**Kick-off: rainproof heavy-lift octocopter for inspection**

We are to build an octocopter for an integrator that fits its own sensors for each utility it serves. Its crews inspect power lines and dams, often in rain, and arrive by van. Plan for 50 aircraft a year.

**Flight**
- Payload 10 kg. Take-off mass below 25 kg with battery, to stay in the lighter operating class.
- Full thrust at least 1.7 times take-off weight.
- At least 7 minutes' hover with full payload, keeping 20% charge.
- After losing one rotor it must still hold height long enough to land.

**Fit**
- No more than 2.3 m across when flying. Packed for the van: 1,000 mm square, 600 mm high, propellers on.
- Battery is the customer's own: 12-cell, 44.4 V, 12 Ah, 4 kg, 170 × 140 × 80 mm.
- Cameras up to 3 kg, at 2 g, use the customer's quick-release socket: 42 × 40 mm, 27 mm deep, four M3 on 30 × 28 mm, 12 V 3 A. A camera hanging 200 mm below the socket must clear the ground.

**Use**
- Rain and dust to IP54.
- One person makes it ready in five minutes, without tools.
- A damaged motor is changed in the field without soldering.
- It must survive a landing at 2 g with all its mass on one side.

**Money and means**
- Production cost aim: €8,000 without battery. Tooling: €40,000 in all.
- We are a small aircraft workshop with a good machine shop. We cannot lay up, cut or drill carbon laminate.

The designer's answer:

## What each rotor must lift

I estimate 8.8 kg for the aircraft. With 4 kg of battery and 10 kg of payload it takes off at 22.8 kg, or 2.85 kg a rotor. If one rotor fails, the other seven share the weight so that pitch, roll and yaw stay balanced, and the busiest four carry about 4.0 kg each.

For strength I use 64 N of lift and 1.68 N m of torque a rotor. The hard landing puts 22.8 × 9.81 × 2 / 2 = 224 N on each of two legs.

## Spreading eight rotors, then packing them

| Layout | Result |
|---|---|
| Four arms, rotors stacked in pairs | To match the disc area of eight separate 533 mm rotors, these need 754 mm. At equal tip speed, hover torque rises by a factor of 1.41, to about 1.0 N m. That means bigger motors and longer blade moulds, against the cost aim |
| Eight straight arms, hinged at the hull | With hinges 170 mm from the centre, booms are 580 mm long. Folded square, they reach √(170² + 580²) = 604 mm, about 1.28 m across with motors: too wide |
| **Four arms, each forking into two folding booms** | Chosen |

Each fork stands 380 mm from the centre. Its booms leave at 42.5° to the arm and carry rotors 425 mm out. The rotors lie on a 1,501 mm circle, 574 mm apart, so 533 mm propellers pass with 41 mm between tips.

The booms fold sideways, two along each side of the hull, one outside the other. The outer pods' axes lie 378 mm from the centre line. With the pods that makes 831 mm, and about 850 mm over the folded blades.

## Slow blades without gears

A 6010 outrunner of 130 KV drives each 21 × 7 inch propeller directly. I expect 3.1 kg of thrust at its rated 0.79 N m, which covers hover. At 5,100 rpm I expect 5.5 kg for about 1.4 N m. The motor's peak of 1.68 N m takes 1.68 × 130 / 9.55 = 23 A, which is where the controller limits. A gearbox would add wear and parts for torque that the motor already has.

With one rotor out, the busiest four need about 0.79 × 4.0 / 3.1 = 1.02 N m. That is above rated and below peak, so the pilot lands at once.

Two sealed 698 bearings carry a hardened 8 mm shaft. Lift passes from the shaft's circlip and shim into the lower bearing. The motor's finned base is also the controller's heat sink.

The blades fold on 8 mm posts. I estimate a pull of 890 N a blade at full speed, so the root's 17 × 7 mm outline runs into the neck without a notch, and is cored only from below.

## A hinge without play

The locked joint carries 64 N × 352 mm = 22.5 N m. A cross pin with 0.1 mm of play over a 25 mm tube would let the rotor move 1.4 mm, and it would wear. So the boom swings into an open cradle with jaws above and below it, and a threaded sleeve closes the cradle. The sleeve draws a ring on the boom against the cradle's end, which removes the play. It takes five turns by hand.

The 5 mm pivot stands beside the boom and mainly guides the fold. Four disc springs under its head press on the boom's lug with about 300 N, so that a folded boom stays put.

## Tubes, plates and legs

Laminate is out, so the frame is thin aluminium.

- **Boom, 25 × 1 mm:** 64 N × 340 mm = 21.8 N m on 435 mm³ gives 50 MPa at the lock ring.
- **Arm, 33 × 1.5 mm:** 128 N × 573 mm = 73 N m on 1,118 mm³ gives 66 MPa at the clamp. No hole lies in its free length.
- **Centre:** split clamps hold the arms between two 2 mm plates, 38 mm apart.
- **Legs, 18 × 1 mm:** 224 N × 126 mm = 28 N m on 215 mm³ gives 131 MPa.
- **Tray, 3 mm:** 140 N in the middle of its 266 mm span gives 9.3 N m and 28 MPa across the payload lead's hole, with 1.4 mm of sag. At 2 mm thick it would sag 4.9 mm.

## Rain and wiring

The hull's two shells meet on a 2.5 mm sponge cord, with moulded collars round the arms. Motors stay open and drain through their bases. Controllers sit below them in pods, each sealed by an O-ring that is squeezed from 2 to 1.5 mm. Membrane vents let hull and pods breathe.

The battery feeds a fused distribution board, with a 30 A fuse for each motor. A power pair and a signal lead run through arm, fork and boom, and cross the hinge in a flexible conduit. A sealed plug at each pod saves the soldering. Regulators give 5 V for the avionics and 12 V at 5 A for payload and lamps.

## What fifty aircraft a year pay for

Tool money goes to small pieces needed in hundreds. The two large shells are needed fifty times each, so they are printed.

| Pieces | Material | Process and what it asks |
|---|---|---|
| Centre plates, tray | 6061-T6; tray 7075-T6 | Laser cut, flat; clinch-nut holes drilled |
| Arms, booms, legs, skids | 6061-T6 tube | Cut, and drilled where needed; booms ground |
| Forks, clamps, leg sockets | 6061-T6 | Milled, with cutter radii in corners |
| Hinge halves, propeller hubs | 7075-T6 | Milled |
| Cradles, lock rings, motor bases, bells | 6061-T6 | Turned, some then milled |
| Lock sleeves | PA6-GF30 | Turned from rod |
| Shafts | Stainless 420 | Turned, hardened, ground |
| Shells, pods, brackets, skid tees | PA12 | Powder printed; shells and pods painted |
| Blades, 400 of each hand | PA6-GF30 | Moulded, with 0.9 mm edges so that the mould fills |
| Lenses, 400 | PC | Moulded |
| Arm collars, skid pads | EPDM, foam | Moulded |

Stators, magnet rings, bearings, connectors, regulators, radios and flight controller are bought.

## Building and repairing it

1. Build motors, pods and booms as units. Lay the looms in the arms on the bench.
2. Clamp arms and leg sockets between the plates, then pin the booms to the forks.
3. Fit lower shell, distribution board, hatch, legs and tray.
4. Mate the plugs from above and close the canopy. Propellers go on last.

A pod comes off after two pinch screws and one locating screw; its plug then pulls apart. The fuses lie behind a belly hatch.

## Against the brief

| Target | Verdict |
|---|---|
| 2.3 m across | Met: 2,034 mm |
| Packed 1,000 mm square, 600 high | Met: about 850 and 495 mm |
| Below 25 kg | Not shown yet: 22.8 kg is an estimate. The load straps add 0.1 kg and the metal frame may come out 1 kg heavier; 23.9 kg leaves only 1.1 kg for errors. All pieces and leads have to be added up, and the first aircraft weighed, before release |
| 10 kg payload | To be tested; the tray sees 28 MPa and hover stays within rated torque, but printed brackets carry the tray |
| Thrust 1.7 times weight | To be tested; 8 × 5.5 / 22.8 = 1.9 expected |
| 7 minutes' hover | To be tested; 533 Wh × 0.8 / 2,900 W = 8.8 minutes |
| Loss of one rotor | To be tested; within peak torque |
| Battery | Met with its long side across the aircraft, behind the power socket: 194 mm of tray for its 140 mm, and 102 mm of height above the grip pads for its 80 mm |
| Camera | Socket pattern met: 42 × 40 × 27 mm, M3 on 30 × 28 mm. Ground clearance met: 225 mm below the socket for the camera's 200 mm. Supply not shown: the socket's 3 A leaves the lamps 2 A of the regulator's 5 A, and their draw has still to be worked out. The 2 g load is to be tested |
| IP54 | To be tested |
| Ready in five minutes, no tools | To be tested; eight sleeves of five turns |
| Motor change without soldering | Met, by changing the whole pod |
| One-sided landing at 2 g | To be tested; the leg tube sees 131 MPa from its own lean, but printed tees share the load. The skid pads begin 40 mm beyond the legs' feet, fore and aft; the bending that this adds must be calculated first |
| €8,000, €40,000 tooling | Not costed; printed shells, eight equal pods and small moulds serve it |

These weak spots stay open:

- Friction holds folded booms only up to about 20° of tilt, or a third of a g sideways. A braking van exceeds that, so every drive needs a strap round the booms, which isn't in the model yet.
- Only bare thread shows that a sleeve is unlocked. A boom left so can fold in flight, so before release all motors must be kept from arming until all eight sleeves are screwed home; that adds cost. This need is missed, and the model doesn't have the safeguard. Still to be worked out are a rainproof sensor at each hinge, which must tell a sleeve that is home from one a single turn, or 5 mm, short of it, and its lead to the flight controller.
- The battery plug is the only hard isolator. The integrator must be asked whether that is enough; no answer is in yet.
- The battery takes the middle of the tray's top, so a bulky load hangs beneath, on two straps of its own. These have locking cam buckles, because hook-and-loop can peel open and drop it. They pass under the battery at the ends of the grip pads, 55 mm fore and aft of the middle. The battery's straps sit at 22 mm, because in line they would cover the load's slots from below. Before any load hangs there, straps and slots have to be tested with the full 10 kg at the hard landing's 2 g.

design.py (build123d, millimetres) builds the pieces and their assembly, and ends with product, the parts list, where each made piece names the folder of its shop programs. Its other words: bodies: what moves as one, the first standing still; joins: how the copies of a body hold; joints: a tree, each at 0 in the pose drawn; stops: copies that meet at the end of a range; cables: drawn only; order: each copy with the way it comes from, and how far; show: about six seconds of the product at work; carries: the load of its use; yearly: how many are made in a year; spec: the ratings, loads, sizes and flows of such a product; drives: what moves each axis; tools: tool points with their payload; balances: it walks, flies, swims or balances. Part 1 of 4:

FILE: design.py
"""Rainproof heavy-lift octocopter: four forked arms, eight folding booms, eight direct-drive rotors. The nose points to -y."""

import functools
import math

from build123d import *


# Layout
ARM_Z = 410  # arm and boom axes above the floor
FORK_R = 380  # body centre to fork centre
BOOM_ANGLE = 42.5  # each boom to its arm
BOOM_L = 425  # fork centre to rotor

# Arms, measured from the body's centre
ARM_D, ARM_WALL, ARM_START = 33, 1.5, 60
CLAMP_R = (67, 115)  # the two saddles of a root clamp
CLAMP_W, CLAMP_T, CLAMP_SPLIT, CLAMP_BOLT = 54, 10, 0.3, 22
CLAMP_WINDOW, CLAMP_WAIST, CLAMP_ROUND = 34, 39, 4.2  # between them, two webs carry the arm's shear
BUNG_T, BUNG_SQUEEZE, DRAIN_D = 4, 0.5, 2  # bungs close the wet tubes off from the hull, and grip the leads
ARM_BUNG_R, ARM_LEADS_R, LEG_BUNG = 82, 8, -10
POWER_LEAD, SIGNAL_LEAD = 3.4, 3  # 14 AWG; sheathed twin throttle lead
DOWEL_D, DOWEL_SEAT, DOWEL_L = 4, 3.98, 6  # in the inner saddle only, where the arm bends least
COLLAR_BORE, COLLAR_D, COLLAR_FLANGE, COLLAR_LIP, COLLAR_L = 32.2, 37, 41, 2, 5
AERIAL_R, AERIAL_D, AERIAL_L = 245, 10, 138
SADDLE_H, SADDLE_T, SADDLE_W, SADDLE_TIE = 23, 1.5, 13, 16  # its foot under the arm's axis; its flange; its tie outboard of the aerial

# Centre frame, heights from the arm axis
PLATE_T, PLATE_Z = 2, 19
TOP_PLATE, BOTTOM_PLATE = (109, 106, 124), (114, 116, 124)  # half width, half length, centre to corner facet
POWER_BOARD, POWER_BOARD_Z, POWER_BOARD_T, BOARD_T = (96, 104), -31, 2, 1.6
POWER_SCREW = (19, 47)
BRANCH_R, BRANCH_SIDE, XT60_PITCH, XT60_HOLE = 46, 9, 7.2, 4.5  # XT60 sockets, in pairs before each arm
MAIN_LEAD, MAIN_HOLE, FEED, MONITOR = (8, -43), 6, (4.5, 46), (43, -4)
BULLET_D, BULLET_H, BULLET_SEAT = 10.5, 20, 6  # an 8 mm bullet connector in its housing, mated
SENSOR, SENSOR_WAY = (19, 8, 19), 11.5  # Hall sensor round the plus lead
DAMPER_R, DAMPER_H, DAMPER_NECK, DECK_T = 28, 12, 6, 1.5
CONTROLLER, CONTROLLER_SCREWS, CONTROLLER_THREAD = (42, 42, 15), 30.5, 6
REGULATOR, REGULATOR_AT = (18, 44, 11), (11, 88)
RADIO, RADIO_X = (42, 28, 12), 88

# Shells: height, half width, half length, centre to corner facet, corner radius
CANOPY = [(0, 124, 128, 144, 11), (11, 123, 128, 144, 11), (22, 120, 126, 142, 11), (30, 112, 121, 135, 11), (36, 95, 114, 126, 9), (40, 70, 106, 117, 7)]
BELLY = [(-50, 78, 112, 127, 7), (-29, 118, 126, 141, 10), (-26, 122, 127.5, 143, 11), (-22, 123.5, 128, 144, 11), (0, 124, 128, 144, 11)]
SHELL_W, SHELL_L, FACET_R, SHELL_CORNER = CANOPY[0][1:]
SHELL_WALL, RIM_W, RIM_H = 1.8, 4.6, 3
CHANNEL_W, CHANNEL_RAMP, CHANNEL_Z, CHANNEL_RISE = 53, 11, 35, 7  # the sunk panel between the two cheeks
CHANNEL = [(-132, 0), (-119, 24), (-60, CHANNEL_Z), (114, CHANNEL_Z), (132, 6)]
KEEL_Z = -44
CORD_D, CORD_GROOVE = 2.5, (2.8, 1.7)
GASKET_T, GASKET_SET = 2, 1.3  # closed-cell sheet, free and squeezed
CANOPY_SCREW_R, CANOPY_POST, CANOPY_SEAT = 104, 11, 37  # a screw over each arm, sunk in the cheek, with a white head
CANOPY_KEY, KEY_PEG = (40, 91), (6, 8)  # a peg through the top plate lets the canopy, with its compass, sit one way only
BELLY_SCREWS, BELLY_SEAT = [(26, 76), (-26, 76), (22, -103), (-22, -103)], -32.5
SEAL_WASHER = (3.2, 7, 0.5)  # nylon, under the screws of the shells
INLET_Y, INLET_SCREW, INLET = -84, 23, (34, 18, 28)
INLET_WAY, INLET_GASKET = (24, 12), (32, 17.4)
HATCH, HATCH_CORNER, HATCH_WAY, HATCH_Z, HATCH_FRAME, HATCH_T, HATCH_SEAL = (125, 133), 20, (99, 107), -48, 7, 1, 4.8  # it opens on the fuses, and the power board comes out through it
PAYLOAD_LEADS, PAYLOAD_LEAD = [(0, -106, KEEL_Z), (-71, -58, BELLY[0][0])], 4  # where they leave the belly
TIE_POST, TIE_Z = 7.5, 6  # inside, each is tied to a post: so far beside it, so far up
AERIAL_WAY = (142, -25.5)  # where an aerial's lead leaves its facet
GROMMETS = {"aerial": (4, 2.5, 1, 6.5, 1.2), "belly": (6, 4, 1.5, 9, 1.5), "plate": (12, 8, 2, 15, 2)}  # hole, bore, panel, flange, its thickness
LEG_SEAL, LEG_GROOVE, LEG_BOSS, LEG_RING = -28.5, (20.4, 2), 23, 17.5  # along the leg; the O-ring fills its groove's bottom and is stretched onto the leg
VENT_Y, VENT_D = 80, 6

# Lamp panel, across and up from the lamps' centre line
LAMP_Z, LAMP_X, LAMP_D = -17, 37, 21
PANEL, PANEL_T, PANEL_UP, PANEL_FOOT = (131, 38), 3, 3, 5.6
HOOD = [(53, 20), (57, 14), (57, -9), (45, -22)]
HOOD_DEPTH, PANEL_SCREW = 20, [(61, 12), (61, -10)]
LAMP_BOARD, LAMP_BOARD_Z, LAMP_SCREW, LAMP_IN, LAMP_LEAD = (34, 22), 10, (-15.5, 7), 5, -19
LED_R, LEDS, LAMP_CORES = 5, 3, 1.8
OPTIC_PEGS, OPTIC_PEG_D = [(9.9, 0), (-9.9, 0)], 1.2
CAMERA, CAMERA_LENS = 19, 14

# Satellite antenna
MAST_Y, MAST_D, MAST_WAY, MAST_TOP = 98, 5, 3, 39
FOOT_D, FOOT_H, FOOT_FLANGE, FOOT_T = 8, 16, 16, 1.5
MAST_PAD = (44, 4)  # the canopy is thickened under the foot
FOOT_STUD, FOOT_PITCH, FOOT_RELIEF, FOOT_WAY = 10, 0.75, (6.9, 1.5), 3.5
FOOT_FLAT, MAST_FLAT, MAST_RIB = 6.5, 2.1, (10, 2, 1.5)  # flats on flange and tip, and a rib on the canopy, point the compass at the nose
DISC_D, DISC_H, DISC_SOCKET = 60, 11, 7

# Fork and hinge: u runs along the boom from the fork's centre, v toward the side to which the boom folds
FORK_H, FORK_FACE, FORK_BACK, FORK_TAIL, FORK_WING, FORK_PLATE = 38, 34, -46, (-40, 16), 8, 3
FORK_BARREL, FORK_NOSE, FORK_FLANK, FORK_RIB, FORK_BOLTS = 37.6, 17, -15, 2.5, (-33, -15)
ARM_BORE, ARM_END, ARM_WAY, WAY_END, FORK_DRAIN, LEAD_IN = ARM_D + 0.2, -2, 22, 8, -7, 0.5
PIVOT, PIVOT_D, PIVOT_L, PIVOT_BORE, PIVOT_SEAT, FOLD = (26, 24), 5, 25, 10.5, 14, 103
LUG_T, LUG_EYE, LUG_PLAY, LUG_SLOT, HINGE_WASHER = 12, 6.5, 0.3, 13, (5.3, 10, 1)
# Four disc springs in series press the lug between a bush and a washer with 300 N: 0.6 N m keeps a folded boom in place
DISC_SPRING, DISC_SPRINGS, STACK_FREE, STACK_SET = (5.2, 10, 0.5), 4, 3, 2.3
CONDUIT_D, CONDUIT_U, MOUTH = 11, (18, 140), (1.5, 1, 0.6)  # the leads cross the hinge in a conduit; chamfers where it passes root, stub and spigot
STUB_D, STUB_SPIGOT, STUB_START, STUB_SLOT, STUB_END, STUB_SCREW = 31.8, 28, 16, 36, 73, 25
THREAD_D, THREAD_ROOT, THREAD_PITCH, THREAD_GROOVE, THREAD_U = 35, 31.9, 5, 2.65, (47, 59)
BOOM_D, BOOM_WALL, BOOM_START, ROOT_START, ROOT_END, ROOT_BORE = 25, 1, 46, 36.5, 84, 19  # the boom is ground to h8
SLIP = 0.2  # play of a tube in a printed clamp before it is drawn shut
SLEEVE_U, SLEEVE_L, SLEEVE_D, SLEEVE_NECK, SLEEVE_GRIP, SLEEVE_TURNS = 74, 43, 40, 32, 31, 5
SLEEVE_THREAD, SLEEVE_RING = 13, 38.5  # from its mouth; its thread leaves the thrust ring's before it meets the stub's, so the two need no common phase
THRUST_END = 79.5  # the open sleeve parks on this ring's thread; screwed home, it draws the ring against the stub
THRUST_HUB, SLEEVE_RECESS = (28, 6), (28.8, 6.5)  # the ring's bond carries the locked hinge's bending; a hub lengthens it, and lies in a recess of the sleeve
ROOT_PIN, ROOT_PIN_U = (3, 6), (STUB_END + THRUST_END) / 2  # two spring pins locate ring, boom and hinge half on each other
SLEEVE_DEPTH = SLEEVE_TURNS * THREAD_PITCH + THRUST_END - SLEEVE_U
FLUTES, FLUTE_R, FLUTE_DEPTH, FLUTE_START = 8, 12, 0.9, 4
STOP_D, STOP_L, STOP_SCREW = 29.5, 7, 18

# Pod, heights from the boom axis
POD_D, POD_BOTTOM, POD_TOP, POD_WALL = 73, -14, 13, 2.2
SOCKET_D, SOCKET_X, PINCH_X, PINCH_Z, LOCATE_X = 29, (-79, -39), (-73, -61), -18, -47
THROAT_X, THROAT_LIP, POD_LEADS_R, BOOM_DRAIN_X = -35, 16, 3.2, -85
PLUG_D, PLUG_L, PLUG_NOSE, PLUG_FLANGE, PLUG_TAIL = 14, 24, (11, 10), (18, 2), 5  # the sealed connector in the pod's throat
POD_FLOOR, POD_VENT, MEMBRANE = 1.8, (18, 3), (10, 0.3)
LENS, LENS_Z, LENS_R = (46, 14), 4.5, (35.4, 37)
LENS_FLUTES, LENS_FLUTE, LENS_FLUTE_STEP = 11, (2.5, 0.3, 9), 4.5  # radius, depth, height; degrees
# The motor's screws clamp metal only: head, flanged sleeve, ring. The sleeves are its one seat, and the rim stands clear of it
POD_SCREW_R, POD_SEAT, POD_THREAD, RIM_GAP = 23, -4, (7, 8), 0.4
POD_SLEEVE, POD_SLEEVE_BORE, SLEEVE_FLANGE, SLEEVE_TIP = 7, 3.2, (9, 1.5), (5, 2)  # the controller rests on the step under the tip
POD_POST, POD_POST_TOP, POD_WEB = 12.6, 5, 4
POD_CORD, POD_GLAND = 2, (59, 2.4)  # the O-ring is squeezed a quarter across, round the pilot
RING_D, RING_TOP, RING_WALL, RING_FLOOR, RING_BOSS, BOSS_D = 74, 24, 2.5, 15, 21, 6.6
FINS, FIN_SLOT, FIN_ROOT, FIN_TOP = 40, 3, 31.5, 19.5
PILOT_D, PILOT_Z, PILOT_ROOM, ESC_D = 56, 10, 52, 55
THERMAL_T, THERMAL_SET = 2.5, 2  # the thermal pad, free and squeezed; it also shuts the shaft's bore
THERMAL_CUT = (4, 14.5)  # it leaves the controller's small parts free
PHASE_R, PHASE_HOLE, PHASE_ANGLES, ESC_SUPPLY, ESC_SIGNAL = 20, 3, (-24, 0, 24), (-20, 4), (-8.3, 10.8)
JOINT_ROOM = (5, 3)  # the ring stands clear of the supply leads' solder joints
SUPPLY_HOLE, WINDING_HOLE = 3, 2.15  # plated holes for 2.5 and 1.5 mm2 wire
TOWER_D, TOWER_STEP, TOWER_TOP, TOWER_WAY = 24, 28, 40, 16.5
TOWER_PLAY, KEY, KEY_AT, KEY_Z = 0.05, (3, 8), (12.5, 90), 29  # the stator is bonded, and keyed by a dowel
BEARING, BEARING_SEAT, BEARING_Z = (8, 19, 6), 18.99, (17, 34)  # 698-2RS C3 in M7 seats
STATOR_D, STATOR_Z, STACK, SLOTS, POLES, AIR_GAP = 60, 27, 10, 24, 28, 0.5  # 6010 motor
MAGNET_T, YOKE_D, YOKE_Z = 2, 67.4, (26, 38)
BELL_D, BELL_Z, BELL_TOP, BELL_CROWN, BELL_ROUND, BELL_SEAM, SEAM_GROOVE = 70, 24.8, 47, 26, 3.2, 40.5, (0.5, 0.4)
BELL_WEB, BELL_RIB, BELL_RIBS, BELL_POCKET, BELL_BOSS = 44.5, 41.5, 6, (13, 29), 5.5
SHAFT_END, SHAFT_HEAD, CLIP_Z = 14.3, (10, 2.5), 15.7
PRESS = 0.03  # shaft in bell; its head carries the lift, and it carries no torque

# Propeller, 21 x 7 inch; its face has two M3 on an 18 mm circle
HUB_W, HUB_T, HUB_GAP, HUB_SCREW, BLADE_PIVOT, POST_D = 15, 4, 8.4, 9, 21, 8
CAP_CHAMFER, SINK_D = 0.8, 6.72  # countersink for ISO 10642 M3
ROOT_D, ROOT_T, BLADE_WASHER, BLADE_FOLD = 17, 7, (POST_D, 14, 0.5), 92
ROOT_CORE, CORE_EYE, CORE_WEB, CORE_DRAFT = (23.5, 10.4), 12, 3.2, 2  # the neck is cored from below, and two rails lead the pull to the eye
WAVE_WASHER, WAVE_FREE, WAVES = (8.4, 14, 0.2), 0.6, 3  # it presses the root against its washer, and has travel left when the root swells
BLADE_EDGE = 0.9  # land on both edges, so that the mould fills
# Blade sections: distance from the pivot, leading edge, chord, pitch angle, thickness, land. The first is the root's own, so the neck has no notch
BLADE = [(8, ROOT_D / 2, ROOT_D, 0, ROOT_T, ROOT_T), (13, 9, 18.6, 2, 6.4, 4.8), (19, 10, 22.5, 7, 5.3, 2.6), (26, 11.7, 30.5, 13, 4.6, 1.3),
         *[(*row, BLADE_EDGE) for row in ((35, 14.5, 42, 18.5, 4.3), (46, 16.5, 49, 21, 4), (61, 16.5, 49, 19, 3.7), (84, 15.5, 45, 15, 3.4), (119, 13.5, 39, 11.5, 3), (159, 11.5, 32, 9, 2.5),
                                          (199, 9.5, 25, 7.5, 2), (227, 7.5, 20.5, 6.5, 1.6), (239, 5, 17, 6, 1.4), (245.5, 1.5, 13, 6, 1.2))]]
BLADE_CAMBER = 0.06  # of the chord: 3.1 kg of thrust at 0.79 N m, 5.5 kg at 5100 rpm

# Landing gear and tray
SKID_X, SKID_Z, SKID_L, TEE_Y = 222, 18, 470, 98
LEG_D, LEG_WALL, LEG_TILT, LEG_AZIMUTH = 18, 1, 18.7, 25
LEG_TOP, LEG_BOLT, LEG_L = 10, 4, 411  # along the leg, from the arm axis' height
SOCKET_W, SOCKET_BORE, SOCKET_BACK, SOCKET_BOLT = 23, LEG_D + 0.1, -24, (-19, 6)
SOCKET_THREAD = (20, 21.5)  # the leg's bolt goes in from outside and is tapped into the socket's back: thread and drill, from the leg's axis
TEE_D, TEE_L, TEE_H, TEE_SCREW = 23.5, 60, 56, (16.5, 17)
PAD_D, PAD_L, PAD_END = 2 * SKID_Z, 108, 11
TRAY, TRAY_Z, TRAY_T = (278, 238), 252, 3
BRACKET_BOLT, BRACKET_T, BRACKET_L, BRACKET_PIN = 19, 8, 24, -17
STRAP_X, STRAP_Y, STRAP_W, STRAP_T, STRAP_SLOT = (89, 101), (55, 22), 25, 1.5, 3  # the load's straps, then the battery's, which would cover the load's slots if in line
GRIP, GRIP_X = (22, 80, 2), 48  # the load's straps pass under the battery at the pads' ends
MOUNT, MOUNT_Y, MOUNT_SCREW, MOUNT_LEAD = (42, 40, 27), -90, (15, 14), 10

# Holes
CLEAR = {3: 3.4, 4: 4.5}
FITTED = {3: 3.1, 4: 4.1}  # for screws that act as pins
TAP_DRILL = {3: 2.5, 4: 3.3}
CLINCH = {3: (4.2, 6.3, 1.5), 4: (5.4, 7.9, 2)}  # a clinch nut's hole, body and height
INSERT_D, INSERT_L = 4, 4

UP = (Align.CENTER, Align.CENTER, Align.MIN)
DOWN = (Align.CENTER, Align.CENTER, Align.MAX)
SIDES = (1, -1)
CORNERS = [(1, 1), (-1, 1), (-1, -1), (1, -1)]


def polar(r, angle):
    return r * math.cos(math.radians(angle)), r * math.sin(math.radians(angle))


def turned(point, angle):
    c, s = polar(1, angle)
    return point[0] * c - point[1] * s, point[0] * s + point[1] * c


def four(x, y):
    return [(sx * x, sy * y) for sx, sy in CORNERS]


ARM_ANGLES = (45, 135, 225, 315)
ARM_L = FORK_R + ARM_END - ARM_START
BOOM_TUBE_L = BOOM_L + SOCKET_X[1] - BOOM_START
LEG_RUN = math.tan(math.radians(LEG_TILT))  # outward for each mm down
LEG_HEAD = (SKID_X - polar(LEG_RUN * (ARM_Z - SKID_Z), LEG_AZIMUTH)[0], TEE_Y - polar(LEG_RUN * (ARM_Z - SKID_Z), LEG_AZIMUTH)[1])
LEG_ANGLES = (LEG_AZIMUTH, 180 - LEG_AZIMUTH, 180 + LEG_AZIMUTH, -LEG_AZIMUTH)
TEE_LEAN = math.degrees(math.asin(polar(polar(1, LEG_TILT)[1], LEG_AZIMUTH)[1]))
BRACKET_DROP = (ARM_Z - TRAY_Z) / polar(1, LEG_TILT)[0]
GASKET_SINK = (GASKET_T - GASKET_SET) / 2  # a gasket gives so much to each face
CAP_Z = BELL_TOP + HUB_T + HUB_GAP
WAVE_ROOM = HUB_GAP - ROOT_T - 2 * BLADE_WASHER[2]
BLADE_Z = CAP_Z - BLADE_WASHER[2] - ROOT_T / 2
STACK_Z = PIVOT_SEAT - STACK_SET
POD_RIM = POD_TOP - RIM_GAP
ESC_Z = PILOT_Z - SLEEVE_TIP[1]  # its face with the tall parts
THERMAL_ROOM = ESC_Z + BOARD_T + THERMAL_SET - PILOT_Z
POD_SCREWS = [polar(POD_SCREW_R, a) for a in ARM_ANGLES]
CANOPY_SCREWS = [polar(CANOPY_SCREW_R, a) for a in ARM_ANGLES]
DECK_SCREWS = four(CONTROLLER_SCREWS / 2, CONTROLLER_SCREWS / 2)
MAIN_LEADS = [(s * MAIN_LEAD[0], MAIN_LEAD[1]) for s in SIDES]
SENSOR_AT = (MAIN_LEAD[0], (INLET_Y + MAIN_LEAD[1]) / 2, PLATE_Z - SENSOR[2] / 2)
PHASES = [polar(PHASE_R, a) for a in PHASE_ANGLES]
SUPPLIES = [(ESC_SUPPLY[0], s * ESC_SUPPLY[1]) for s in SIDES]
CLAMP_BOLTS = [turned((r, s * CLAMP_BOLT), a) for a in ARM_ANGLES for r in CLAMP_R for s in SIDES]
DOWELS = [polar(CLAMP_R[0], a) for a in ARM_ANGLES]
HATCH_SCREWS = four(HATCH[0] / 2 - 4, 30) + four(28, HATCH[1] / 2 - 4)
ARM_LEADS = [[(hand * polar(ARM_LEADS_R, a)[0], polar(ARM_LEADS_R, a)[1]) for a in (60, -60, 0)] for hand in SIDES]  # across and up: plus, minus and signal of each boom
POD_LEAD_ANGLES, LEAD_SIZES = (30, 150, 270), (POWER_LEAD, POWER_LEAD, SIGNAL_LEAD)
DAMPERS = [polar(DAMPER_R, a - 45) for a in ARM_ANGLES]
BRANCHES = [(turned((BRANCH_R, s * BRANCH_SIDE), a), a) for a in ARM_ANGLES for s in SIDES]


def by_legs(out, across=0):
    """A point beside each leg's head, in plan."""
    return [(x + turned((out, across), a)[0], y + turned((out, across), a)[1]) for (x, y), a in zip(four(*LEG_HEAD), LEG_ANGLES)]


SOCKET_BOLTS = [p for s in SIDES for p in by_legs(SOCKET_BOLT[0], s * SOCKET_BOLT[1])]
FRAME_SCREWS = CLAMP_BOLTS + SOCKET_BOLTS
TRAY_BOLTS = by_legs(LEG_RUN * (ARM_Z - TRAY_Z) - BRACKET_BOLT)
MOUNT_SCREWS = [(x, MOUNT_Y + y) for x, y in four(*MOUNT_SCREW)]
LEG_AXES = [Pos(x, y) * Rot(0, 0, a) * Rot(0, -LEG_TILT, 0) for (x, y), a in zip(four(*LEG_HEAD), LEG_ANGLES)]


def outline(*points):
    """A face within straight lines."""
    with BuildSketch() as face:
        with BuildLine():
            Polyline(*points, close=True)
        make_face()
    return face.sketch


def spun(*points):
    """A solid of revolution about z, from (radius, z) corners."""
    return revolve(Plane.XZ * outline(*points), Axis.Z, mode=Mode.PRIVATE)


def rod(d, a, b):
    a, b = Vector(a), Vector(b)
    return Solid.make_cylinder(d / 2, (b - a).length, Plane(a, z_dir=b - a))


def lead_in(d, mouth, way):
    """The chamfer at the mouth of a bore that runs that way."""
    return Solid.make_cone(d / 2 + LEAD_IN, d / 2, LEAD_IN, Plane(mouth, z_dir=way))


def octagon(w, l, facet, r):
    """The body's plan: a rectangle with a facet square to each arm."""
    reach = facet * math.sqrt(2)
    with BuildSketch() as plan:
        Polygon((w, reach - w), (reach - l, l), (l - reach, l), (-w, reach - w), (-w, w - reach), (l - reach, -l), (reach - l, -l), (w, w - reach), align=None)
        fillet(plan.vertices(), r)
    return plan.sketch


def tube(d, wall, length, holes=()):
    """A tube along z with chamfered ends; each hole is (z, diameter, direction in degrees, through both walls)."""
    with BuildPart() as part:
        Cylinder(d / 2, length, align=UP)
        chamfer(part.edges().filter_by(GeomType.CIRCLE), LEAD_IN)
        Cylinder(d / 2 - wall, length, align=UP, mode=Mode.SUBTRACT)
        for z, size, angle, through in holes:
            add(rod(size, (*polar(d, angle), z), (*polar(-d * through, angle), z)), mode=Mode.SUBTRACT)
    return part.part


def square_thread(inner, outer, start, turns):
    """Turns of the sleeve thread's groove, right-handed about z; its middle crosses +x at start."""
    half = THREAD_GROOVE / 2
    section = Plane.XZ * outline((inner, -half), (outer, -half), (outer, half), (inner, half))
    turn = Solid.sweep(section.face(), Wire([Edge.make_helix(THREAD_PITCH, THREAD_PITCH, (inner + outer) / 2)]), is_frenet=True)
    return [Pos(0, 0, start + k * THREAD_PITCH) * turn for k in range(turns)]


# ---------------------------------------------------------------- shells


def shell_rows(rows, wall):
    """The sections of a shell, or of the room inside it."""
    tall = max(abs(row[0]) for row in rows)
    return [Plane.XY.offset(z * (1 - wall / tall)) * octagon(w - wall, l - wall, facet - wall, r - wall) for z, w, l, facet, r in rows]


def channel(wall):
    """What the sunk panel takes from the canopy, with a ramp up to each cheek."""
    outward, sections = [Vector(a[1] - b[1], b[0] - a[0]).normalized() for a, b in zip(CHANNEL, CHANNEL[1:])], []
    for x, rise in ((-CHANNEL_W - CHANNEL_RAMP, CHANNEL_RISE), (-CHANNEL_W, 0), (CHANNEL_W, 0), (CHANNEL_W + CHANNEL_RAMP, CHANNEL_RISE)):
        floor = [Vector(p) + (a + b) * ((rise - wall) / (1 + a.dot(b))) for p, a, b in zip(CHANNEL, [outward[0], *outward], [*outward, outward[-1]])]
        with BuildSketch(Plane.YZ.offset(x + math.copysign(wall / 2, x))) as section:
            with BuildLine():
                FilletPolyline(*floor, radius=(10, 200, 12))
                Polyline(floor[-1], (floor[-1].X, 60), (floor[0].X, 60), floor[0])
            make_face()
        sections.append(section.sketch)
    return loft(sections, ruled=True, mode=Mode.PRIVATE)


def canopy_form(wall):
    with BuildPart() as form:
        loft(shell_rows(CANOPY, wall))
        add(channel(wall), mode=Mode.SUBTRACT)
    return form.part


def belly_form(wall):
    keel, nose = KEEL_Z + wall, PANEL[0] / 2 + 1 - wall
    with BuildPart() as form:
        loft(shell_rows(BELLY, wall), ruled=True)
        with BuildSketch(Plane.XZ.offset(SHELL_L - wall)):  # flat seat of the lamp panel
            with Locations((0, -10)):
                Rectangle(2 * nose, 22 - wall, align=(Align.CENTER, Align.MAX))
        extrude(amount=-16)
        with BuildSketch(Plane.XZ):  # the keel lies higher than the two cheeks
            add(outline((-CHANNEL_W - wall / 2, keel), (CHANNEL_W + wall / 2, keel), (CHANNEL_W + CHANNEL_RAMP + wall / 2, keel - CHANNEL_RISE), (-CHANNEL_W - CHANNEL_RAMP - wall / 2, keel - CHANNEL_RISE)))
        extrude(amount=SHELL_L + 10, both=True, mode=Mode.SUBTRACT)
    return form.part


def seam(inset):
    return octagon(SHELL_W - inset, SHELL_L - inset, FACET_R - inset, SHELL_CORNER - inset)


def rim(side):
    """The thick edge at the seam, and half a seat for each arm collar; side 1 is the canopy's."""
    with BuildPart() as edge:
        extrude(seam(0.6) - seam(RIM_W), amount=RIM_H, dir=(0, 0, side))
    with BuildPart() as seat:
        with BuildSketch(Plane.YZ.offset(FACET_R - COLLAR_L)):
            Circle(COLLAR_FLANGE / 2 + 0.5)
            Rectangle(2 * COLLAR_FLANGE, COLLAR_FLANGE, align=(Align.CENTER, Align.MIN if side > 0 else Align.MAX), mode=Mode.INTERSECT)
        extrude(amount=COLLAR_L + 0.5)
    return [edge.part, *[Rot(0, 0, a) * seat.part for a in ARM_ANGLES]]


def collar_seats():
    return [rod(COLLAR_D, (*polar(FACET_R - COLLAR_L - 3, a), 0), (*polar(FACET_R + 2, a), 0)) for a in ARM_ANGLES]


PEG_L = CHANNEL_Z - SHELL_WALL / 2 - PLATE_Z - PLATE_T + KEY_PEG[1]


def make_canopy():
    posts = [rod(CANOPY_POST, (x, y, PLATE_Z + PLATE_T), (x, y, CANOPY[-1][0])) for x, y in CANOPY_SCREWS]  # they stand on the top plate
    pad = Pos(0, MAST_Y, CHANNEL_Z) * spun((0, -MAST_PAD[1]), (MAST_PAD[0] / 4, -MAST_PAD[1]), (MAST_PAD[0] / 2, -SHELL_WALL - 0.4), (MAST_PAD[0] / 2, 0), (0, 0))
    with BuildPart() as canopy:
        add(canopy_form(0))
        add(canopy_form(SHELL_WALL) - posts - pad, mode=Mode.SUBTRACT)
        for piece in rim(1):
            add(piece)
        add(collar_seats(), mode=Mode.SUBTRACT)
        for x, y in CANOPY_SCREWS:
            add([rod(CLEAR[3], (x, y, PLATE_Z), (x, y, CANOPY_SEAT)), rod(SEAL_WASHER[1] + 0.5, (x, y, CANOPY_SEAT), (x, y, CANOPY[-1][0] + 1))], mode=Mode.SUBTRACT)
        add(Pos(*CANOPY_KEY, PLATE_Z + PLATE_T - KEY_PEG[1]) * spun((0, 0), (KEY_PEG[0] / 2 - 1, 0), (KEY_PEG[0] / 2, 1), (KEY_PEG[0] / 2, PEG_L), (0, PEG_L)))
        with Locations((0, MAST_Y - FOOT_FLAT - 0.1, CHANNEL_Z)):
            Box(*MAST_RIB, align=(Align.CENTER, Align.MAX, Align.MIN))
        with Locations((0, MAST_Y, CHANNEL_Z)):  # seat of an O-ring 8 x 1.5
            CounterBoreHole(FOOT_D / 2 + 0.2, FOOT_D / 2 + 2, 1.15, MAST_PAD[1] + 1)
    return canopy.part


def round_hatch(grow):
    """The hatch's opening, grown by so much."""
    with BuildSketch() as opening:
        RectangleRounded(HATCH_WAY[0] + 2 * grow, HATCH_WAY[1] + 2 * grow, 8 + grow)
    return opening.sketch


def make_lower_shell():
    floor, (hole, _, panel, flange, _) = KEEL_Z + SHELL_WALL, GROMMETS["aerial"]
    bosses = [axis * rod(LEG_BOSS, (0, 0, -50), (0, 0, LEG_SEAL + 2)) for axis in LEG_AXES]
    with BuildPart() as surround:  # the wall round the hatch's recess
        with BuildSketch(Plane.XY.offset(BELLY[0][0])):
            RectangleRounded(HATCH[0] + 2 * SHELL_WALL, HATCH[1] + 2 * SHELL_WALL, HATCH_CORNER + SHELL_WALL)
        extrude(amount=HATCH_Z + HATCH_FRAME - BELLY[0][0])
    with BuildPart() as shell:
        add(belly_form(0))
        add(belly_form(SHELL_WALL) - bosses - surround.part, mode=Mode.SUBTRACT)
        for piece in rim(-1):
            add(piece)
        extrude(seam((RIM_W - CORD_GROOVE[0]) / 2) - seam((RIM_W + CORD_GROOVE[0]) / 2), amount=-CORD_GROOVE[1], mode=Mode.SUBTRACT)
        add(collar_seats(), mode=Mode.SUBTRACT)
        for x, y in BELLY_SCREWS:  # posts under the bottom plate
            add(rod(11, (x, y, floor - 1), (x, y, -PLATE_Z - PLATE_T)))
            add([rod(CLEAR[3], (x, y, KEEL_Z), (x, y, -PLATE_Z)), rod(SEAL_WASHER[1] + 0.5, (x, y, KEEL_Z), (x, y, BELLY_SEAT))], mode=Mode.SUBTRACT)
        for s in SIDES:
            for x, z in PANEL_SCREW:  # bosses for the lamp panel's inserts
                add(rod(8, (s * x, 1 - SHELL_L, LAMP_Z + z), (s * x, 6.5 - SHELL_L, LAMP_Z + z)))
                add(rod(INSERT_D, (s * x, -SHELL_L - 1, LAMP_Z + z), (s * x, 5.5 - SHELL_L, LAMP_Z + z)), mode=Mode.SUBTRACT)
            add(rod(8.5, (s * INLET_SCREW, INLET_Y, floor - 1), (s * INLET_SCREW, INLET_Y, KEEL_Z + 7)))
            add(rod(INSERT_D, (s * INLET_SCREW, INLET_Y, KEEL_Z), (s * INLET_SCREW, INLET_Y, KEEL_Z + 6)), mode=Mode.SUBTRACT)
            way = Rot(0, 0, 90 - s * 45) * Pos(AERIAL_WAY[0], 0, AERIAL_WAY[1])  # a flat seat for the aerial lead's grommet
            add(way * rod(flange + 3, (-3, 0, 0), (0.5, 0, 0)))
            add([way * rod(d, (a, 0, 0), (b, 0, 0)) for d, a, b in ((hole, -3, 3), (flange + 0.6, 0, 4), (flange + 0.6, -6, -panel))], mode=Mode.SUBTRACT)
        for x in (-LAMP_X - LAMP_LEAD, 0, LAMP_X + LAMP_LEAD):  # lamp and camera leads
            add(rod(8, (x, -SHELL_L - 1, LAMP_Z), (x, 3 - SHELL_L, LAMP_Z)), mode=Mode.SUBTRACT)
        # Battery socket and vent
        with BuildSketch(Plane.XY.offset(floor)):
            with Locations((0, INLET_Y)):
                RectangleRounded(INLET_GASKET[0] + 4, INLET_GASKET[1] + 4, 6)
        extrude(amount=GASKET_SET)
        with BuildSketch(Plane.XY.offset(KEEL_Z)):
            with Locations((0, INLET_Y)):
                RectangleRounded(INLET_GASKET[0] + 0.6, INLET_GASKET[1] + 0.6, 4.3)
        extrude(amount=GASKET_SET, mode=Mode.SUBTRACT)
        with BuildSketch(Plane.XY.offset(KEEL_Z)):
            with Locations((0, INLET_Y)):
                RectangleRounded(*INLET_WAY, 3)
            with Locations((0, VENT_Y)):
                Circle(VENT_D / 2 + 0.15)
        extrude(amount=SHELL_WALL + GASKET_SET, mode=Mode.SUBTRACT)
        # Hatch
        with BuildSketch(Plane.XY.offset(HATCH_Z)):
            RectangleRounded(*HATCH, HATCH_CORNER)
        extrude(amount=HATCH_FRAME)
        with BuildSketch(Plane.XY.offset(HATCH_Z)):
            RectangleRounded(HATCH[0] - 0.6, HATCH[1] - 0.6, 19.7)
        extrude(amount=-4, mode=Mode.SUBTRACT)
        extrude(Plane.XY.offset(HATCH_Z) * round_hatch(0), amount=HATCH_FRAME, mode=Mode.SUBTRACT)
        extrude(Plane.XY.offset(HATCH_Z) * round_hatch(HATCH_SEAL + 0.3), amount=GASKET_SET, mode=Mode.SUBTRACT)
        add([rod(INSERT_D, (x, y, HATCH_Z), (x, y, HATCH_Z + 5.8)) for x, y in HATCH_SCREWS], mode=Mode.SUBTRACT)
        hole, _, panel, flange, _ = GROMMETS["belly"]
        for x, y, z in PAYLOAD_LEADS:
            add([rod(hole, (x, y, z), (x, y, z + panel)), rod(flange + 1, (x, y, z + panel), (x, y, z + 4))], mode=Mode.SUBTRACT)
            add(rod(PAYLOAD_LEAD, (x - TIE_POST, y, z + panel), (x - TIE_POST, y, z + TIE_Z + 4)))
        for axis in LEG_AXES:
            add([axis * rod(LEG_D + 0.4, (0, 0, -60), (0, 0, -20)), axis * rod(LEG_GROOVE[0], (0, 0, LEG_SEAL - LEG_GROOVE[1] / 2), (0, 0, LEG_SEAL + LEG_GROOVE[1] / 2))], mode=Mode.SUBTRACT)
    return shell.part


def make_hatch():
    with BuildPart() as hatch:
        with BuildSketch():
            RectangleRounded(HATCH[0] - 1.4, HATCH[1] - 1.4, 19.3)
            with Locations(*HATCH_SCREWS):
                Circle(CLEAR[3] / 2, mode=Mode.SUBTRACT)
        extrude(amount=HATCH_T)
    return hatch.part


def make_hatch_gasket():
    """It lines the whole hatch, which so stays insulated from the fuses."""
    with BuildPart() as gasket:
        extrude(round_hatch(HATCH_SEAL), amount=GASKET_T)
    return gasket.part


def make_socket_gasket():
    with BuildPart() as gasket:
        with BuildSketch():
            RectangleRounded(*INLET_GASKET, 4)
            RectangleRounded(*INLET_WAY, 3, mode=Mode.SUBTRACT)
        extrude(amount=GASKET_T)
    return gasket.part


def cord(l):
    """A length of sponge cord in the rim's groove, pressed against a collar at each end; it lies across +y."""
    reach, short = (FACET_R - RIM_W / 2) * math.sqrt(2), (COLLAR_D / 2 - 0.3) / math.sqrt(2)
    l -= RIM_W / 2
    with BuildPart() as seal:
        with BuildLine() as path:
            FilletPolyline((reach / 2 - short, reach / 2 + short), (reach - l, l), (l - reach, l), (short - reach / 2, reach / 2 + short), radius=SHELL_CORNER - RIM_W / 2)
        with BuildSketch(Plane(path.line @ 0, z_dir=path.line % 0)):
            Circle(CORD_D / 2)
        sweep(path=path.line)
    return seal.part


def make_end_seal():
    return cord(SHELL_L)


def make_side_seal():
    return cord(SHELL_W)


def make_arm_collar():
    with BuildPart() as collar:
        add(spun((COLLAR_BORE / 2, -COLLAR_L), (COLLAR_D / 2, -COLLAR_L), (COLLAR_D / 2, 0), (COLLAR_FLANGE / 2, 0), (COLLAR_FLANGE / 2, COLLAR_LIP), (COLLAR_BORE / 2, COLLAR_LIP)))
        fillet(collar.edges().group_by(Axis.Z)[-1].sort_by(SortBy.RADIUS)[-1], 1.2)
    return collar.part


# ---------------------------------------------------------------- nose and mast


PANEL_SCREWS = [(s * x, y) for s in SIDES for x, y in PANEL_SCREW]
LAMP_PLACES = [Pos(s * LAMP_X, 0) * Rot(0, 0, 90 - s * 90) for s in SIDES]
LAMP_SCREWS = [(s * (LAMP_X + LAMP_SCREW[0]), t * LAMP_SCREW[1]) for s in SIDES for t in SIDES]
LAMP_ROOM = (2 * (LAMP_X + LAMP_BOARD[0] / 2 - LAMP_IN) + 2, LAMP_BOARD[1] + 2)


def make_lamp_panel():
    """z points out of the nose."""
    seat = LAMP_BOARD_Z + BOARD_T
    with BuildPart() as panel:
        with BuildSketch() as hood:
            add(outline(*HOOD, *[(-x, y) for x, y in HOOD[::-1]]))
            fillet(hood.vertices(), 3)
        extrude(amount=HOOD_DEPTH)
        chamfer(panel.edges().group_by(Axis.Z)[-1], 1.5)
        with BuildSketch():
            with Locations((0, PANEL_UP)):
                RectangleRounded(*PANEL, 3)
        extrude(amount=PANEL_T)
        with BuildSketch():  # room for the boards and the camera
            RectangleRounded(*LAMP_ROOM, 2)
        extrude(amount=HOOD_DEPTH - 2, mode=Mode.SUBTRACT)
        for x, y in LAMP_SCREWS:
            add(rod(5.4, (x, y, seat), (x, y, HOOD_DEPTH - 1)))
            add(rod(1.7, (x, y, seat), (x, y, HOOD_DEPTH - 1.2)), mode=Mode.SUBTRACT)
        for s in SIDES:
            add(Pos(s * LAMP_X, 0) * spun((0, seat), (LAMP_D / 2 + 0.1, seat), (LAMP_D / 2 + 0.1, HOOD_DEPTH - 1), (LAMP_D / 2 + 1.5, HOOD_DEPTH), (0, HOOD_DEPTH)), mode=Mode.SUBTRACT)
        with Locations((0, 0, HOOD_DEPTH)):
            Hole(CAMERA_LENS / 2 + 0.1)
        for x, y in PANEL_SCREWS:  # feet stop the gasket's squeeze
            add(rod(PANEL_FOOT, (x, y, -GASKET_SET), (x, y, 0)))
            add(rod(CLEAR[3], (x, y, -GASKET_SET), (x, y, PANEL_T)), mode=Mode.SUBTRACT)
    return panel.part


def make_panel_gasket():
    with BuildPart() as gasket:
        with BuildSketch():
            with Locations((0, 1)):
                RectangleRounded(PANEL[0], 32, 3)
            RectangleRounded(*LAMP_ROOM, 2, mode=Mode.SUBTRACT)
            with Locations(*PANEL_SCREWS):
                Circle(PANEL_FOOT / 2 + 0.1, mode=Mode.SUBTRACT)
        extrude(amount=GASKET_T)
    return gasket.part


def make_lamp_board():
    with BuildPart() as board:
        with BuildSketch():
            with Locations((-LAMP_IN, 0)):
                RectangleRounded(*LAMP_BOARD, 2)
            with Locations(*[(LAMP_SCREW[0], s * LAMP_SCREW[1]) for s in SIDES]):
                Circle(1.2, mode=Mode.SUBTRACT)
            with Locations(*OPTIC_PEGS):
                Circle(OPTIC_PEG_D / 2, mode=Mode.SUBTRACT)
        extrude(amount=BOARD_T)
    return board.part


def make_lamp_optic():
    """A clear lens with three cups; it is pegged to the board and its flange bears behind the panel's face."""
    back, front = LAMP_BOARD_Z + BOARD_T, HOOD_DEPTH - 0.5
    with BuildPart() as optic:
        add(spun((0, back + 2.5), (9.3, back + 2.5), (9.3, back), (LAMP_D / 2, back), (LAMP_D / 2, HOOD_DEPTH - 3), (LAMP_D / 2 + 1, HOOD_DEPTH - 3), (LAMP_D / 2 + 1, HOOD_DEPTH - 2),
                 (LAMP_D / 2, HOOD_DEPTH - 2), (LAMP_D / 2, front), (0, front)))
        with Locations((0, 0, front)), PolarLocations(LED_R, LEDS, 90):
            Cone(1.5, 4, 2.5, align=DOWN, mode=Mode.SUBTRACT)
        with Locations(*[(x, y, back) for x, y in OPTIC_PEGS]):
            Cylinder(OPTIC_PEG_D / 2 - 0.05, 1.4, align=DOWN)
    return optic.part


def make_camera():
    with BuildPart() as camera:
        Box(CAMERA, CAMERA, 12, align=DOWN)
        Cylinder(CAMERA_LENS / 2, 5, align=UP)
        with Locations((0, 0, 5)):
            Cone(3, 5.5, 1.2, align=DOWN, mode=Mode.SUBTRACT)
    return camera.part


MAST_PROFILE = [(FOOT_D / 2 - 0.7, -FOOT_STUD), (FOOT_D / 2, 0.7 - FOOT_STUD), (FOOT_D / 2, -FOOT_RELIEF[1]), (FOOT_RELIEF[0] / 2, -FOOT_RELIEF[1]), (FOOT_RELIEF[0] / 2, 0), (FOOT_FLANGE / 2, 0),
                (FOOT_FLANGE / 2, FOOT_T), (FOOT_D / 2, FOOT_T + 1), (FOOT_D / 2, FOOT_H), (MAST_D / 2, FOOT_H + 1), (MAST_D / 2, MAST_TOP - 0.3), (MAST_D / 2 - 0.3, MAST_TOP)]
BEFORE = (Align.CENTER, Align.MAX, Align.MIN)


def make_mast():
    with BuildPart() as mast:  # M8 x 0.75 stud; the lead is potted in its way with silicone
        add(spun((FOOT_WAY / 2, -FOOT_STUD), *MAST_PROFILE, (MAST_WAY / 2, MAST_TOP), (MAST_WAY / 2, FOOT_H), (FOOT_WAY / 2, FOOT_H)))
        with Locations((0, -FOOT_FLAT, 0), (0, -MAST_FLAT, MAST_TOP - DISC_SOCKET)):
            Box(FOOT_FLANGE, FOOT_FLANGE, DISC_SOCKET, align=BEFORE, mode=Mode.SUBTRACT)
    return mast.part


def make_satellite_disc():
    r = DISC_D / 2
    with BuildPart() as disc:
        with BuildSketch(Plane.XZ):
            with BuildLine():
                Polyline((0, DISC_H), (0, 0), (MAST_D / 2 + 0.05, 0), (MAST_D / 2 + 0.05, -DISC_SOCKET), (3.6, -DISC_SOCKET), (3.6, 0), (r - 8, 1.5))
                ThreePointArc((r - 8, 1.5), (r - 3, 2.6), (r, 4.5))
                Line((r, 4.5), (r, 6))
                Spline((r, 6), (r - 8, 9), (0, DISC_H), tangents=((-0.6, 1), (-1, 0)))
            make_face()
        revolve(axis=Axis.Z)
        with Locations((0, -MAST_FLAT - 0.05, -DISC_SOCKET)):  # the flat in its socket
            Box(3.6, 0.7, DISC_SOCKET, align=BEFORE)
    return disc.part


# ---------------------------------------------------------------- centre frame


def make_top_plate():
    with BuildPart() as plate:
        with BuildSketch():
            add(octagon(*TOP_PLATE, 6))
            add(octagon(52, 52, 54, 6), mode=Mode.SUBTRACT)
            with Locations((0, 75), (0, -80)):
                RectangleRounded(50, 26, 8, mode=Mode.SUBTRACT)
            with Locations((82, 0), (-82, 0)):
                RectangleRounded(38, 34, 8, mode=Mode.SUBTRACT)
            with Locations((0, MAST_Y)):
                Circle(GROMMETS["plate"][0] / 2, mode=Mode.SUBTRACT)
            for d, spots in ((CLEAR[4], FRAME_SCREWS), (CLINCH[3][0], CANOPY_SCREWS), (KEY_PEG[0] + 1, [CANOPY_KEY])):
                with Locations(*spots):
                    Circle(d / 2, mode=Mode.SUBTRACT)
        extrude(amount=PLATE_T)
    return plate.part


PRESSED_HOLES = [(CLINCH[4][0], FRAME_SCREWS), (CLINCH[3][0], DOWELS + BELLY_SCREWS + four(*POWER_SCREW))]


def make_bottom_plate():
    with BuildPart() as plate:
        with BuildSketch():
            add(octagon(*BOTTOM_PLATE, 6))
            with PolarLocations(BRANCH_R, 4, ARM_ANGLES[0]):
                RectangleRounded(21, 30, 3, mode=Mode.SUBTRACT)
            with Locations((0, -64)):
                RectangleRounded(27, 60, 4, mode=Mode.SUBTRACT)
            with Locations((0, FEED[1])):
                RectangleRounded(22, 14, 4, mode=Mode.SUBTRACT)
            with Locations((48, 0), (-48, 0)):
                RectangleRounded(18, 22, 5, mode=Mode.SUBTRACT)
            with Locations(*[Pos(x, y) * Rot(0, 0, a) for (x, y), a in zip(by_legs(LEG_RUN * PLATE_Z + 7), LEG_ANGLES)]):
                SlotOverall(34, LEG_D + 1.5, mode=Mode.SUBTRACT)
            for d, spots in (*PRESSED_HOLES, (DAMPER_NECK, DAMPERS), (GROMMETS["plate"][0], [PAYLOAD_LEADS[0][:2]])):
                with Locations(*spots):
                    Circle(d / 2, mode=Mode.SUBTRACT)
        extrude(amount=PLATE_T)
    return plate.part


CLAMP_SPAN = CLAMP_R[1] - CLAMP_R[0]
CLAMP_DOWELS = [(-CLAMP_SPAN / 2, 0)]


def root_clamp_plan():
    """Two saddles, and a web on each side of the window between them."""
    with BuildSketch() as plan:
        Rectangle(CLAMP_SPAN + CLAMP_T, CLAMP_W)
        with Locations(*[(0, s * (CLAMP_WAIST + CLAMP_W) / 2) for s in SIDES]):
            RectangleRounded(CLAMP_SPAN - CLAMP_T, CLAMP_W, CLAMP_ROUND, mode=Mode.SUBTRACT)
        RectangleRounded(CLAMP_SPAN - CLAMP_T, CLAMP_WINDOW, CLAMP_ROUND, mode=Mode.SUBTRACT)
    return plan.sketch


def make_root_clamp():
    """Half a clamp: the arm's axis is x, and the plate lies below."""
    with BuildPart() as clamp:
        extrude(Plane.XY.offset(-PLATE_Z) * root_clamp_plan(), amount=PLATE_Z - CLAMP_SPLIT)
        add(rod(ARM_D, (-CLAMP_SPAN, 0, 0), (CLAMP_SPAN, 0, 0)), mode=Mode.SUBTRACT)
        with Locations(*four(CLAMP_SPAN / 2, CLAMP_BOLT)):
            Hole(CLEAR[4] / 2, PLATE_Z)
        with Locations(*CLAMP_DOWELS):
            Hole(DOWEL_SEAT / 2, PLATE_Z)
    return clamp.part


def leg_socket_plan():
    nose = LEG_RUN * PLATE_Z
    with BuildSketch() as plan:
        with Locations((SOCKET_BACK, 0)):
            Rectangle(nose - SOCKET_BACK, SOCKET_W, align=(Align.MIN, Align.CENTER))
        fillet(plan.vertices().group_by(Axis.X)[0], 4)
        with Locations((nose, 0)):
            Circle(SOCKET_W / 2)
    return plan.sketch


def make_leg_socket():
    """x points outward, under the leg's lean."""
    lean, cross = Rot(0, -LEG_TILT, 0), ((CLEAR[3], SOCKET_W), (3, -SOCKET_THREAD[0]), (TAP_DRILL[3], -SOCKET_THREAD[1]))
    with BuildPart() as socket:
        extrude(leg_socket_plan(), amount=PLATE_Z, both=True)
        with Locations(lean * Pos(SOCKET_W / 2 + 10, 0, 0)):
            Box(20, 40, 80, mode=Mode.SUBTRACT)
        add([lean * rod(SOCKET_BORE, (0, 0, -40), (0, 0, LEG_TOP)), *[lean * rod(d, (0, 0, LEG_BOLT), (x, 0, LEG_BOLT)) for d, x in cross]], mode=Mode.SUBTRACT)
        with Locations(*[(SOCKET_BOLT[0], s * SOCKET_BOLT[1], PLATE_Z) for s in SIDES]):
            Hole(CLEAR[4] / 2)
    return socket.part


def make_controller_deck():
    with BuildPart() as deck:
        with BuildSketch():
            add(octagon(DAMPER_R + 7, DAMPER_R + 7, 32, 4))
            with Locations(*DAMPERS):
                Circle(DAMPER_NECK / 2, mode=Mode.SUBTRACT)
            with Locations(*DECK_SCREWS):
                Circle(FITTED[3] / 2, mode=Mode.SUBTRACT)
            Circle(12, mode=Mode.SUBTRACT)
        extrude(amount=DECK_T)
    return deck.part


def make_damper():
    """A hollow rubber ball with a neck in each plate; z = 0 is the bottom plate's top."""
    neck, top = DAMPER_NECK / 2, DAMPER_H + DECK_T
    with BuildPart() as damper:
        add(spun((1.5, -PLATE_T - 1.5), (4.5, -PLATE_T - 1.5), (4.5, -PLATE_T), (neck, -PLATE_T), (neck, 0), (4.5, 0), (6, 4), (6, DAMPER_H - 4), (4.5, DAMPER_H), (neck, DAMPER_H),
                 (neck, top), (4.5, top), (4.5, top + 1.5), (1.5, top + 1.5), (1.5, DAMPER_H - 1), (4.5, DAMPER_H - 4), (4.5, 4), (1.5, 1)))
    return damper.part


def make_power_board():
    with BuildPart() as board:
        with BuildSketch():
            RectangleRounded(*POWER_BOARD, 8)
            with Locations(*four(*POWER_SCREW)):
                Circle(1.6, mode=Mode.SUBTRACT)
            with Locations(*MAIN_LEADS):
                Circle(MAIN_HOLE / 2, mode=Mode.SUBTRACT)
            with Locations(*[Pos(*at) * Rot(0, 0, a) for at, a in BRANCHES]), GridLocations(XT60_PITCH, 0, 2, 1):
                Circle(XT60_HOLE / 2, mode=Mode.SUBTRACT)
        extrude(amount=POWER_BOARD_T)
    return board.part


def xt60(height, shrink=0):
    """The keyed outline of an XT60 housing."""
    w, t, key = 7.8 - shrink, 4.05 - shrink, 2.6
    return extrude(outline((-w, -t), (w - key, -t), (w, key - t), (w, t - key), (w - key, t), (-w, t)), height, dir=(0, 0, 1), mode=Mode.PRIVATE)


def make_branch_socket():
    with BuildPart() as socket:
        add([xt60(8), xt60(15.5, 0.9)])
    return socket.part

def make_branch_plug():
    with BuildPart() as plug:
        add(xt60(16))
        add(xt60(7.6, 0.85), mode=Mode.SUBTRACT)
    return plug.part


def make_main_socket():
    with BuildPart() as socket:
        Cylinder(BULLET_D / 2, BULLET_SEAT, align=UP)
        Cylinder(4, BULLET_H - 4, align=UP)
        Cylinder(MAIN_HOLE / 2 - 0.1, POWER_BOARD_T + 1, align=DOWN)
    return socket.part


def make_main_plug():
    with BuildPart() as plug:
        Cylinder(BULLET_D / 2, BULLET_H - BULLET_SEAT, align=UP)
        chamfer(plug.edges().group_by(Axis.Z)[-1], 1)
        Cylinder(4.05, BULLET_H - BULLET_SEAT - 3.9, align=UP, mode=Mode.SUBTRACT)
    return plug.part


def make_current_sensor():
    """The lead passes along y."""
    with BuildPart() as sensor:
        with BuildSketch(Plane.XZ):
            RectangleRounded(SENSOR[0], SENSOR[2], 2)
            Circle(SENSOR_WAY / 2, mode=Mode.SUBTRACT)
        extrude(amount=SENSOR[1] / 2, both=True)
    return sensor.part


def case(size, sockets=()):
    """A bought unit's case, with a recess for the plugs at each of the given sides."""
    with BuildPart() as unit:
        Box(*size, align=UP)
        fillet(unit.edges().filter_by(Axis.Z), 3)
        chamfer(unit.edges().group_by(Axis.Z)[-1], 0.8)
        for sx, sy in sockets:
            with Locations((sx * size[0] / 2, sy * size[1] / 2, size[2] / 2)):
                Box(3 if sx else size[0] - 7, 3 if sy else size[1] - 7, 5, mode=Mode.SUBTRACT)
    return unit.part


def make_flight_controller():
    with BuildPart() as controller:
        add(case(CONTROLLER, [(1, 0), (-1, 0), (0, 1), (0, -1)]))
        with Locations(*DECK_SCREWS):
            Cylinder(1.5, CONTROLLER_THREAD, align=UP, mode=Mode.SUBTRACT)
    return controller.part


def make_regulator():
    return case(REGULATOR, [(0, -1)])


def make_radio():
    return case(RADIO, [(-1, 0)])


def make_vent():
    """It hangs under the belly from z = 0; a membrane under its cap lets the hull breathe."""
    with BuildPart() as vent:
        with BuildSketch():
            RegularPolygon(5, 6, major_radius=False)
        extrude(amount=-2.5)
        Cylinder(4.8, 4.5, align=DOWN)
        Cylinder(VENT_D / 2, 7, align=UP)
        Cylinder(1.5, 7, align=UP, mode=Mode.SUBTRACT)
    return vent.part


def make_battery_socket():
    """It hangs under the belly from z = 0."""
    with BuildPart() as socket:
        with BuildSketch():
            SlotOverall(2 * INLET_SCREW + 10, INLET[1])
        extrude(amount=-3)
        with BuildSketch():
            RectangleRounded(*INLET[:2], 5)
        extrude(amount=-INLET[2])
        with BuildSketch():
            RectangleRounded(INLET_WAY[0] - 0.5, INLET_WAY[1] - 0.5, 3)
        extrude(amount=5)
        with Locations(*[(s * 8, 0, -INLET[2]) for s in SIDES]):
            Hole(5.5, 16)
        with Locations(*[(s * INLET_SCREW, 0) for s in SIDES]):
            Hole(CLEAR[3] / 2, 3)
    return socket.part


# ---------------------------------------------------------------- arm, fork and hinge


# No hole lies in the arm's free length: the dowel's is within the root clamp, the bolts' and the drain within the fork
ARM_HOLES = [(CLAMP_R[0] - ARM_START, FITTED[4], -90, False), *[(FORK_R + x - ARM_START, FITTED[4], 90, True) for x in FORK_BOLTS], (FORK_R + FORK_DRAIN - ARM_START, DRAIN_D, -90, False)]
BOOM_HOLES = [(ROOT_PIN_U - BOOM_START, ROOT_PIN[0], 0, True), (BOOM_L + LOCATE_X - BOOM_START, CLEAR[3], 90, True), (BOOM_L + BOOM_DRAIN_X - BOOM_START, DRAIN_D, -90, False)]
BOOM_WAYS = [Rot(0, 0, BOOM_ANGLE), Rot(0, 0, -BOOM_ANGLE) * Rot(180, 0, 0)]  # x is u and y is v of each boom
ALONG = Location(Plane((0, 0, 0), x_dir=(0, 1, 0), z_dir=(1, 0, 0)))  # lays a piece's z along x, with its y up
PIVOTS = [(turned(PIVOT, BOOM_ANGLE)[0], s * turned(PIVOT, BOOM_ANGLE)[1]) for s in SIDES]
STUB_SCREWS = [polar(STUB_SCREW, s * BOOM_ANGLE) for s in SIDES]
WASHER_Z = -LUG_T / 2 - HINGE_WASHER[2]  # the floor of the washer's recess in the lower cheek


def make_arm():
    """z runs outward, +y is up."""
    return tube(ARM_D, ARM_WALL, ARM_L, ARM_HOLES)


def bung(bore, leads):
    """A disc with a hole for each (place, diameter). A knife slit from each hole to the rim takes the lead with its plug on"""
    with BuildPart() as disc:
        with BuildSketch():
            Circle(bore / 2 + BUNG_SQUEEZE)
            for place, d in leads:
                with Locations(place):
                    Circle(d / 2, mode=Mode.SUBTRACT)
        extrude(amount=BUNG_T)
    return disc.part


def make_arm_bung():
    return bung(ARM_D - 2 * ARM_WALL, [lead for side in ARM_LEADS for lead in zip(side, LEAD_SIZES)])


def make_stub_bung():
    """It holds the conduit's fixed end in the middle of the stub."""
    return bung(ARM_WAY, [((0, 0), CONDUIT_D)])


def make_leg_bung():
    return bung(LEG_D - 2 * LEG_WALL, [])


def make_aerial_saddle():
    """x runs along the arm, whose axis is z = 0."""
    with BuildPart() as saddle:
        with BuildSketch(Plane.XY.offset(-ARM_D / 2 - SADDLE_T)):
            with Locations((SADDLE_TIE / 2, 0)):
                SlotCenterToCenter(SADDLE_TIE, SADDLE_W)
        extrude(amount=5)
        add(rod(11, (0, 0, -SADDLE_H), (0, 0, -ARM_D / 2)))
        add([rod(ARM_D + 0.1, (-20, 0, 0), (40, 0, 0)), rod(6.1, (0, 0, -SADDLE_H), (0, 0, -ARM_D / 2 - 1))], mode=Mode.SUBTRACT)
    return saddle.part


def make_aerial_tie():
    """Drawn closed round the arm and the saddle's flange; z runs along the arm, +y is up."""
    foot = (SADDLE_W / 2, -ARM_D / 2 - SADDLE_T)
    angle = math.degrees(math.atan2(foot[1], foot[0]) + math.acos(ARM_D / 2 / math.hypot(*foot)))
    touch = polar(ARM_D / 2, angle)
    with BuildPart() as tie:
        with BuildSketch() as loop:
            with BuildLine():
                Polyline(touch, foot, (-foot[0], foot[1]), (-touch[0], touch[1]))
                ThreePointArc(touch, (0, ARM_D / 2), (-touch[0], touch[1]))
            make_face()
            inside = loop.sketch_local
            offset(amount=1)
            add(inside, mode=Mode.SUBTRACT)
        extrude(amount=1.25, both=True)
        with Locations((0, foot[1])):
            Box(4.5, 4, 4.5, align=(Align.CENTER, Align.MAX, Align.CENTER))
    return tie.part


def make_aerial():
    r = AERIAL_D / 2
    with BuildPart() as aerial:
        add(spun((0, 5.5), (3, 5.5), (3, 0), (r, 0), (r, -6), (r + 0.7, -8), (r + 0.7, -24), (r, -26), (r - 0.4, -AERIAL_L), (0, -AERIAL_L)))
        fillet(aerial.edges().group_by(Axis.Z)[0], 3)
    return aerial.part


def fork_plan():
    nose = turned((FORK_FACE, -FORK_NOSE), BOOM_ANGLE)
    corner = turned((FORK_FACE, PIVOT[1]), BOOM_ANGLE)
    wing = Vector(PIVOTS[0])
    reach = wing - Vector(FORK_TAIL)
    flank = wing + Vector(polar(FORK_WING, math.degrees(math.atan2(reach.Y, reach.X) + math.asin(FORK_WING / reach.length)) + 90))
    with BuildSketch() as plan:
        with BuildLine():
            Polyline((nose[0], 0), nose, corner)
            RadiusArc(corner, flank, -FORK_WING)
            Polyline(flank, FORK_TAIL, (FORK_TAIL[0], 0))
            mirror(about=Plane.XZ)
        make_face()
    return plan.sketch


def fork_waist():
    """The plan of the rib, which runs on along the barrel."""
    with BuildSketch() as plan:
        add(fork_plan())
        with Locations((FORK_TAIL[0], 0)):
            Rectangle(FORK_FLANK - FORK_TAIL[0], FORK_BARREL + 0.6, align=(Align.MIN, Align.CENTER))
        fillet([v for v in plan.vertices() if FORK_TAIL[0] + 1 < v.X < FORK_FLANK], 6)
    return plan.sketch


def fork_flanks():
    """The recesses each side of the arm's barrel, above and below a rib, seen along the arm."""
    with BuildSketch() as flanks:
        Rectangle(120, FORK_H - 2 * FORK_PLATE)
        Circle(FORK_BARREL / 2, mode=Mode.SUBTRACT)
        Rectangle(120, FORK_RIB, mode=Mode.SUBTRACT)
        fillet(flanks.vertices().filter_by(lambda v: abs(v.X) < FORK_BARREL), 4.2)
    return flanks.sketch


def lug_slot():
    """Seen along the boom: v across, z up."""
    with BuildSketch() as slot:
        with Locations((PIVOT[1] - LUG_EYE - 1.2, 0)):
            RectangleRounded(24, LUG_SLOT, 2.1, align=(Align.MIN, Align.CENTER))
    return slot.sketch
